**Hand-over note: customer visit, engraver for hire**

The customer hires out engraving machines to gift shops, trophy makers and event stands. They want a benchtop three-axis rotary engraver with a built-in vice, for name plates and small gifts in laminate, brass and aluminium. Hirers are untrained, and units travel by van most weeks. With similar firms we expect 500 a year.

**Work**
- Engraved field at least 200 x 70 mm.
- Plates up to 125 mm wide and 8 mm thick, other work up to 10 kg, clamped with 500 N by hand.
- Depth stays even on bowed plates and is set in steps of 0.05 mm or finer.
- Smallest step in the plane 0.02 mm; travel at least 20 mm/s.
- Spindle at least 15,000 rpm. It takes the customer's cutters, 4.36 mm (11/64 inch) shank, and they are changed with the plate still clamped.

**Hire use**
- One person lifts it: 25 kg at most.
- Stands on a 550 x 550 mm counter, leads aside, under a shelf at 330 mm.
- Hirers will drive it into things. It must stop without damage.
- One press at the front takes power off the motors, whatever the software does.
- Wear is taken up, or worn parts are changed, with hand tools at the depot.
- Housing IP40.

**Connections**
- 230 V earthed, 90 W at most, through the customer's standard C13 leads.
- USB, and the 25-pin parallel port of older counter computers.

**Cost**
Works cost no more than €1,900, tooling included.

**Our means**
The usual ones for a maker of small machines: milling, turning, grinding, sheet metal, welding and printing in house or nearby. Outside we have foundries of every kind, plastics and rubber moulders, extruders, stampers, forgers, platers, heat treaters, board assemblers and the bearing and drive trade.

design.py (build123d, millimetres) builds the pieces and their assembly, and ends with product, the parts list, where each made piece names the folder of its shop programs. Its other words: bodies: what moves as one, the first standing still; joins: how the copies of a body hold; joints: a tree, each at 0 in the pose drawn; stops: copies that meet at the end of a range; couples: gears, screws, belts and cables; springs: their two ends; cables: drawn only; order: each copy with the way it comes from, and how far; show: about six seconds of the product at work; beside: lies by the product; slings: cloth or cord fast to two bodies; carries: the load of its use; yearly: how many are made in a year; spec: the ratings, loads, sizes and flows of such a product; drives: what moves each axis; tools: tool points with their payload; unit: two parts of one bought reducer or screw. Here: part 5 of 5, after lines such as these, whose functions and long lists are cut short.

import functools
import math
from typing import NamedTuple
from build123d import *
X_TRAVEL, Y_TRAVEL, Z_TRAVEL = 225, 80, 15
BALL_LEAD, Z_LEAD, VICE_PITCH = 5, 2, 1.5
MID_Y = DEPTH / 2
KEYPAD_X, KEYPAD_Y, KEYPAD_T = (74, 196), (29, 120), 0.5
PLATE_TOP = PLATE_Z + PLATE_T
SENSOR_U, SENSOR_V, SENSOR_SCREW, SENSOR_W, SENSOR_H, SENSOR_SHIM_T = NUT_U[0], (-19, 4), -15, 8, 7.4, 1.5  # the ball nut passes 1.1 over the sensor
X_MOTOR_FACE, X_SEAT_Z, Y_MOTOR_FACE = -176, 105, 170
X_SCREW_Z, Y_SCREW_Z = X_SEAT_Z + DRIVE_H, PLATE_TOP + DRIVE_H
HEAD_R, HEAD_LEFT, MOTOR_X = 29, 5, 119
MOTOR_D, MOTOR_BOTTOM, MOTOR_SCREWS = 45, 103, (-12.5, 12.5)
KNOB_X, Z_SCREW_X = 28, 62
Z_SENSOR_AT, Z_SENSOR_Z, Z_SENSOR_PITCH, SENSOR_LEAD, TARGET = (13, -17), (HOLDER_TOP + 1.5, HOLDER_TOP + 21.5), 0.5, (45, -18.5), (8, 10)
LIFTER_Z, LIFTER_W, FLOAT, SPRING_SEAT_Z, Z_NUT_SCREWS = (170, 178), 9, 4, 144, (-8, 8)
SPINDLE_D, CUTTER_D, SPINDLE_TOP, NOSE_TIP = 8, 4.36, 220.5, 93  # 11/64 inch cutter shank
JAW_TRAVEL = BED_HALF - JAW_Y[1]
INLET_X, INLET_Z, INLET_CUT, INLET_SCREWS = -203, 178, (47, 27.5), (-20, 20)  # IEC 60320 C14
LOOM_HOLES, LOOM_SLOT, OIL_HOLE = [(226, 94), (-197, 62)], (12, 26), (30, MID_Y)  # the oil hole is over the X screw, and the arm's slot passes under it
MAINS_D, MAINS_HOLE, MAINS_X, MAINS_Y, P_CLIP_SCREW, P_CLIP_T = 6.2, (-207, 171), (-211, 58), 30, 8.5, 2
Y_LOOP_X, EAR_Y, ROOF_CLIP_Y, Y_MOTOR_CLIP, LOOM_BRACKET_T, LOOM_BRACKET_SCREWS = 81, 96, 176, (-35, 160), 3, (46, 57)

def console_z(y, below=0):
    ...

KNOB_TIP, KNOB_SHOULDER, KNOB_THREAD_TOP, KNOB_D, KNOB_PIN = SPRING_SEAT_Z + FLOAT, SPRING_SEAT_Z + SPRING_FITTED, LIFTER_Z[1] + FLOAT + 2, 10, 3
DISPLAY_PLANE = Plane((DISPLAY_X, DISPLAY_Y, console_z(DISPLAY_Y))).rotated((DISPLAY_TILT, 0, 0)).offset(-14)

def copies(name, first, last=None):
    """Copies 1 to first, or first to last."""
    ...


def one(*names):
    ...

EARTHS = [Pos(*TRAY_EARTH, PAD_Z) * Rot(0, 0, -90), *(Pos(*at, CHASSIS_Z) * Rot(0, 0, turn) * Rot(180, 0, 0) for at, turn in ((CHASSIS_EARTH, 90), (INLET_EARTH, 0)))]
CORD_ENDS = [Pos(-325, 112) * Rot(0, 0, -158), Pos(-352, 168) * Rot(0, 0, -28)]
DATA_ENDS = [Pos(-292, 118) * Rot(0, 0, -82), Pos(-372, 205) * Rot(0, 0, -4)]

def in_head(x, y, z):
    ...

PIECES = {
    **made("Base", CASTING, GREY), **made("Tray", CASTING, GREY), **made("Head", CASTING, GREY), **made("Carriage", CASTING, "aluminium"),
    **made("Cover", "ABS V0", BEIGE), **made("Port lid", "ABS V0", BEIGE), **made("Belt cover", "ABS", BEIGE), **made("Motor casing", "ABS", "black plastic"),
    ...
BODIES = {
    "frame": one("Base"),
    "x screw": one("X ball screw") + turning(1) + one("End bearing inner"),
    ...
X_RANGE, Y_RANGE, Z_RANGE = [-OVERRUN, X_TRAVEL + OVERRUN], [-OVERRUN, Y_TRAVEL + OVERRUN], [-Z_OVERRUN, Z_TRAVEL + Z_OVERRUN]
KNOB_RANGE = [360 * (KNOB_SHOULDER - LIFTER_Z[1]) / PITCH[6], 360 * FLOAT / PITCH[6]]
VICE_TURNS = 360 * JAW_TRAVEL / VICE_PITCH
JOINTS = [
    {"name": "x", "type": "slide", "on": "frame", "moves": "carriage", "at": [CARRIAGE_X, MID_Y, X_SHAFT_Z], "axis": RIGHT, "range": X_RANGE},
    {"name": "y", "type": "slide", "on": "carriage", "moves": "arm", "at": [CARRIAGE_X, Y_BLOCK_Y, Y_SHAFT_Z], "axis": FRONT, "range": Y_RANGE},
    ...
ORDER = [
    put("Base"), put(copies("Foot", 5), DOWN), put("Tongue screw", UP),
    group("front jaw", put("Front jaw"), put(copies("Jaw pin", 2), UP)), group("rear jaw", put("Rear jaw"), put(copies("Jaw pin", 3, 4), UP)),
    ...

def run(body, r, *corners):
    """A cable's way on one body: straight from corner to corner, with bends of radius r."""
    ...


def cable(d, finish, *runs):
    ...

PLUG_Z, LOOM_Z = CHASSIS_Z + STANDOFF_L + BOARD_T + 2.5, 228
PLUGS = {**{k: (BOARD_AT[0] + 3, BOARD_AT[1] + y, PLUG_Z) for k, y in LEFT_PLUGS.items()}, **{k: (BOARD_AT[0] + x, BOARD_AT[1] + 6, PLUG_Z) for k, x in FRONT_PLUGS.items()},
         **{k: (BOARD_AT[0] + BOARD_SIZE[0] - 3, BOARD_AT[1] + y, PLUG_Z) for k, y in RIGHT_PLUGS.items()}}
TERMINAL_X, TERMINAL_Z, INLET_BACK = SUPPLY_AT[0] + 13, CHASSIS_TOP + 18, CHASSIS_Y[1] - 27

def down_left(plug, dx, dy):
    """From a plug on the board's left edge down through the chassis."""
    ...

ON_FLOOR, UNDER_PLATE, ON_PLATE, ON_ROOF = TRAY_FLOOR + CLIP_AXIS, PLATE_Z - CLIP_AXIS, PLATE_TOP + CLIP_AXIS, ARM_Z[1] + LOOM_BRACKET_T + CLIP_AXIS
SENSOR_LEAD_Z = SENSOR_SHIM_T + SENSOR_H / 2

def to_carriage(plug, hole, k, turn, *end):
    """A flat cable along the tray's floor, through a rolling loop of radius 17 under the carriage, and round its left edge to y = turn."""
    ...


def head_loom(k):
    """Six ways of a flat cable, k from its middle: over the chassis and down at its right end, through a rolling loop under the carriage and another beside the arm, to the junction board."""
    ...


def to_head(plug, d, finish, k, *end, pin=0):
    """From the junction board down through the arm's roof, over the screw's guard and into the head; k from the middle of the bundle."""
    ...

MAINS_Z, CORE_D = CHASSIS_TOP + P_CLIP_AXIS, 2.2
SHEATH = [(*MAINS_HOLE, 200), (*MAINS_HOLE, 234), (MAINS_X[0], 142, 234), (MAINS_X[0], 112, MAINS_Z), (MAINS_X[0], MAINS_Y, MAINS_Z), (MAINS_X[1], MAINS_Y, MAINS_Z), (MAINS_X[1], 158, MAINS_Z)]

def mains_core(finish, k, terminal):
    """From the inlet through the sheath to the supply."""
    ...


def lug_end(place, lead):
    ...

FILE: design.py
def loose_lead(d, finish, ends, heights, *corners):
    """A lead that lies on the bench between its two plugs."""
    first, last = ([tuple((p * Pos(x, 0, z)).position) for x in (0, -20)] for p, z in zip(ends, heights))
    return cable(d, finish, run("frame", 200, *first, *corners, *last[::-1]))


# Rails. Mains: 100-240 V, 1.3 A at most, from the inlet through its two-pole switch and two T 2 A fuses to the supply, in a sheathed cable of 3 x 0.75 mm2.
#   Earth goes to the supply and to a screw of its own on the chassis; a second screw bonds the tray.
#   24 V, 3.2 A, from the supply to the board. Its relay feeds the drives' rail: the start key pulls it in, it holds itself, and the stop key drops it without the processor.
#   5 V, 0.5 A, from the board's regulator: processor, display, inputs.
# X and Y motors: TMC2226 at 1.0 A rms, 4 x 0.25 mm2; their stall outputs halt a move at about 100 N. Z motor: TMC2226 at 0.74 A rms, 4 x 0.14 mm2.
# Spindle motor: DRV8870 that limits the current to 2 A, a shunt that the processor reads, and a T 1.25 A fuse; it runs at 1.1 A, on two ways of the head's loom to a pole.
# Three home sensors: 24 V, their open collectors on processor inputs, 3 x 0.14 mm2. Keypad: 3 x 4 matrix and the start and stop keys, film tail. Display: 4-bit bus, ribbon.
# The looms that roll are high-flex flat cables, the head's of 12 ways. The axes run open loop, without brakes.
CABLES = [
    cable(3.6, "grey", run("frame", 12, *down_left("X motor", -1.5, -3), (LOOM_HOLES[1][0] - 1.5, LOOM_HOLES[1][1] - 3, X_SCREW_Z), (-195.5, MID_Y - 21.1, X_SCREW_Z))),
    cable(3, "black", run("frame", 9, *down_left("X sensor", 1.5, -7), (-184, 78.5, 111), (X_MOTOR_FACE + SENSOR_U, 78.5, 111), (X_MOTOR_FACE + SENSOR_U, MID_Y + SENSOR_V[0], X_SEAT_Z + SENSOR_LEAD_Z))),
    *[to_carriage("Y motor", (2, 3 + k), k - 3, 124 - k, (Y_MOTOR_CLIP[0] + k, 124 - k, ON_PLATE), (Y_MOTOR_CLIP[0] + k, 200 - k, ON_PLATE), (-20.4, 200 - k, ON_PLATE + 1.3))
      for k in (-1.3, 1.3)],  # a flat pair for each coil
    to_carriage("Y sensor", (-2, 7), 3, Y_MOTOR_FACE - SENSOR_U, (-32, Y_MOTOR_FACE - SENSOR_U, ON_PLATE), (SENSOR_V[0], Y_MOTOR_FACE - SENSOR_U, PLATE_TOP + SENSOR_LEAD_Z)),
    head_loom(-3.8), head_loom(3.8),
    to_head("Z motor", 3.4, "grey", -2.8, (74, 14, 163), (72.5, 21, 154), (72.5, 21.5, 134), (62, 22, 124), (54, 17.6, 123)),
    *[to_head("Spindle", 1.4, finish, 3.25 + k, (79.5 + k, 13, 162), (77 + k, 20.3, 152), (77 + k, 20, 138 + k), (80.8, 14, 132 + k),
              (80.8, 0, 131 + k), (MOTOR_X - MOTOR_D / 2, 0, 131 + k), pin=k) for finish, k in (("red", 0.75), ("black", -0.75))],
    to_head("Z sensor", 2.5, "black", 0.3, (77, 9, 176), (77, SENSOR_LEAD[1], 176), (*SENSOR_LEAD, 176), (*SENSOR_LEAD, 211), (*Z_SENSOR_AT, 211), (*Z_SENSOR_AT, Z_SENSOR_Z[1])),
    cable(MAINS_D, "white", run("frame", 3 * MAINS_D, *SHEATH)), mains_core("brown", 1, 194), mains_core("blue", 0, 185), mains_core("green", -1, 176),
    cable(CORE_D, "green", run("frame", 7, (INLET_X + 14, INLET_BACK, INLET_Z), (INLET_X + 14, 167, INLET_Z), (INLET_X + 19, 167, 205), *lug_end(EARTHS[2], 14))),
    cable(CORE_D, "green", run("frame", 7, *lug_end(EARTHS[1], 10)[::-1], *lug_end(EARTHS[0], 10))),
    cable(3.6, "red", run("frame", 12, (TERMINAL_X, 122, TERMINAL_Z), (50, 122, TERMINAL_Z), (0, PLUGS["Supply"][1], PLUG_Z), PLUGS["Supply"])),
    cable(0.5, "grey", run("frame", 6, (134, 36, console_z(36, KEYPAD_T)), (134, 36, 230), (100, 22, 230), (PLUGS["Keypad"][0], 22, 230), (*PLUGS["Keypad"][:2], 232), PLUGS["Keypad"])),
    cable(1, "grey", run("frame", 6, *(tuple(DISPLAY_PLANE.from_local_coords(p)) for p in ((-30, 18.5, 0.8), (-30, 30, -2))), (100, 128, 250), (78, 110, 250), (76, 105, 235),
                         (20, 75, 235), (-20, 40, 235), (PLUGS["Display"][0], 40, 235), (*PLUGS["Display"][:2], 235), PLUGS["Display"])),
    loose_lead(7, "black", CORD_ENDS, (11, 18), (-270, 170, 5), (-280, 295, 3.5), (-385, 262, 3.5), (-455, 180, 3.5), (-445, 75, 3.5), (-375, 35, 3.5), (-322, 85, 26),
               (-375, 165, 24), (-430, 170, 90), (-405, 170, 185), (-450, 170, 170), (-495, 170, 50), (-455, 172, 12), (-400, 185, 22)),
    loose_lead(6, "#c9c2ac", DATA_ENDS, (7, 7), (-300, 200, 40), (-365, 235, 22), (-430, 140, 12), (-425, 25, 11), (-360, 20, 11), (-305, 95, 32), (-295, 180, 46), (-365, 185, 44),
               (-420, 110, 28), (-405, 40, 19), (-350, 70, 30), (-345, 140, 42), (-420, 165, 36), (-425, 208, 14)),
]

product = {
    "name": "Benchtop engraving machine",
    "yearly": 500,
    "pieces": PIECES,
    "bodies": BODIES,
    "joins": [  # lock nuts, set screws and the crank handle also take threadlocker, which isn't listed
        *[[f"Leg dowel-{k}", "Base-1", "press"] for k in (1, 2)],
        *[[f"Jaw pin-{k}", "Front jaw-1" if k < 3 else "Rear jaw-1", "press"] for k in range(1, 5)],
        ["Ruled jig-1", "Front jaw-1", "rests"], ["Jig-1", "Rear jaw-1", "rests"], ["Port lid-1", "Cover-1", "snap"], ["Keypad-1", "Cover-1", "glue"], ["Vent mesh-1", "Cover-1", "glue"],
        *[[name, "Cover-1", "press"] for name in copies("Cover sleeve", 4)],
        *[[name, "Tray-1", "press"] for name in copies("Hole plug", 2)],
        *[[f"Locating pin-{2 * k - n}", seat, "press"] for k, seat in enumerate(("Tray-1", "Drive housing-1", "Drive housing-2", "Arm plate-1", "Tray-1"), 1) for n in (1, 0)],
        *[[name, "Carriage-1", "glue"] for name in copies("Ball bushing", 8)], ["Screw guard-1", "Arm plate-1", "glue"], ["Cable bush-1", "Arm plate-1", "press"],
        *[[name, "Spindle holder-1", "glue"] for name in copies("Z bushing", 4) + one("Sensor target")], ["Lifter bush-1", "Lifter-1", "glue"],
        *[[name, "Z bracket-1", "press"] for name in copies("Z shaft", 2) + one("Lifter rod")],
        *[[f"Coupling-{k}", name, "clamp"] for k, screw in ((1, "X ball screw-1"), (2, "Y ball screw-1")) for name in (screw, f"Stepper shaft-{k}")],
        ["End bearing inner-1", "X ball screw-1", "press"], ["Handwheel pin-1", "Vice screw-1", "press"], ["Handwheel pin-1", "Handwheel-1", "press"],
        *[[name, "Spindle shaft-1", "press"] for name in copies("Spindle bearing inner", 2)], ["Cutter guide-1", "Spindle shaft-1", "glue"], ["Spindle bearing outer-1", "Spindle sleeve-1", "glue"],
        *[[name, "Chassis-1", "press"] for name in copies("Clinch nut M4", 6) + copies("Clinch nut M3", 10) + copies("Standoff", 5)],
        *[[name, "Display stand-1", "press"] for name in copies("Standoff", 6, 9)],
        *[join for side in ("Left", "Right") for join in ([f"{side} screen-1", f"{side} screen roller-1", "glue"], [f"{side} screen-1", "Mask-1", "glue"])],
    ],
    "joints": JOINTS,
    "stops": [
        {"joint": "x", "at": X_RANGE[0], "between": ["Ball bushing-1", "Buffer-1"]}, {"joint": "x", "at": X_RANGE[1], "between": ["Ball bushing-2", "Buffer-3"]},
        {"joint": "y", "at": Y_RANGE[0], "between": ["Buffer-5", "Ball bushing-5"]}, {"joint": "y", "at": Y_RANGE[1], "between": ["Buffer-7", "Ball bushing-6"]},
        {"joint": "z", "at": Z_RANGE[0], "between": ["Lifter bush-1", "Z buffer-2"]}, {"joint": "z", "at": Z_RANGE[1], "between": ["Lifter bush-1", "Z buffer-1"]},
        {"joint": "float", "at": 0, "between": ["Spindle holder-1", "Lifter-1"]}, {"joint": "float", "at": FLOAT, "between": ["Spindle holder-1", "Pressure knob-1"]},
        {"joint": "pressure", "at": KNOB_RANGE[1], "between": ["Pressure knob-1", "Spindle holder-1"]},
        {"joint": "handwheel", "at": 0, "between": ["Ruled jig-1", "Jig-1"]}, {"joint": "handwheel", "at": VICE_TURNS, "between": ["Front jaw-1", "End plate-1"]},
    ],
    "couples": [
        {"follows": "x screw", "drive": "x", "ratio": -360 / BALL_LEAD, "between": ["X ball screw-1", "X ball nut-1"], "unit": True},
        {"follows": "y screw", "drive": "y", "ratio": -360 / BALL_LEAD, "between": ["Y ball screw-1", "Y ball nut-1"], "unit": True},
        {"follows": "z screw", "drive": "z", "ratio": -360 / Z_LEAD, "between": ["Z lead screw-1", "Z nut-1"], "unit": True},
        {"follows": "motor rotor", "drive": "spindle", "between": ["Motor pulley-1", "Spindle pulley-1"], "belt": "Belt-1"},
        {"follows": "front jaw", "drive": "handwheel", "ratio": VICE_PITCH / 360, "between": ["Front jaw nut-1", "Vice screw-1"], "left": True},
        {"follows": "rear jaw", "drive": "handwheel", "ratio": VICE_PITCH / 360, "between": ["Rear jaw nut-1", "Vice screw-1"]},
    ],
    "springs": [{"copy": "Pressure spring-1", "from": ["slide", in_head(KNOB_X, 0, SPRING_SEAT_Z)], "to": ["pressure knob", in_head(KNOB_X, 0, KNOB_SHOULDER)]}],
    "slings": [["Left screen-1", "frame", "carriage"], ["Right screen-1", "frame", "carriage"]],
    "drives": [  # at the currents that the board sets
        {"joint": "x", "by": ["Stepper-1", "Stepper shaft-1"], "rated": 220, "peak": 310, "speed": 27},
        {"joint": "y", "by": ["Stepper-2", "Stepper shaft-2"], "rated": 220, "peak": 310, "speed": 27},
        {"joint": "z", "by": ["Z stepper-1", "Z lead screw-1"], "rated": 70, "peak": 110, "speed": 20},
        {"joint": "spindle", "by": ["Spindle motor-1", "Spindle motor shaft-1"], "rated": 0.010, "peak": 0.018, "speed": 102000},
    ],
    "tools": [{"on": "Cutter-1", "at": in_head(0, 0, NOSE_TIP), "payload_kg": 0.05}],
    "carries": [{"on": ["Jig-1", "Ruled jig-1"], "newtons": 100}],
    "beside": ["Drilled jig-1", "Notched jig-1", "Long jig-1", "Long jig-2", "Stop slider-1", "Cord connector-1", "Mains plug-1", "Data plug-1", "Data plug-2"],
    "cables": CABLES,
    "order": ORDER,
    "show": [
        {"move": {"x": 60, "y": 25}, "seconds": 1}, {"move": {"z": 8, "spindle": 720}, "seconds": 0.5},
        {"move": {"x": 165, "spindle": 2160}, "seconds": 1.1, "steady": True}, {"move": {"y": 60, "spindle": 2880}, "seconds": 0.5, "steady": True},
        {"move": {"x": 60, "spindle": 4320}, "seconds": 1.1, "steady": True}, {"move": {"y": 25, "spindle": 5040}, "seconds": 0.5, "steady": True},
        {"move": {"z": 0}, "seconds": 0.4}, {"move": {"x": X_TRAVEL, "y": Y_TRAVEL}, "seconds": 1}, {"move": {"x": 0, "y": 0, "handwheel": 5400}, "seconds": 1.4},
    ],
    "spec": {"size": [None, None, 295], "grams": 20000, "volts": 230, "watts": 90, "ip": 40,
             "work": [{"drive": "handwheel", "by": "hand", "out": "front jaw", "travel": JAW_TRAVEL, "newtons": 500}]},
}
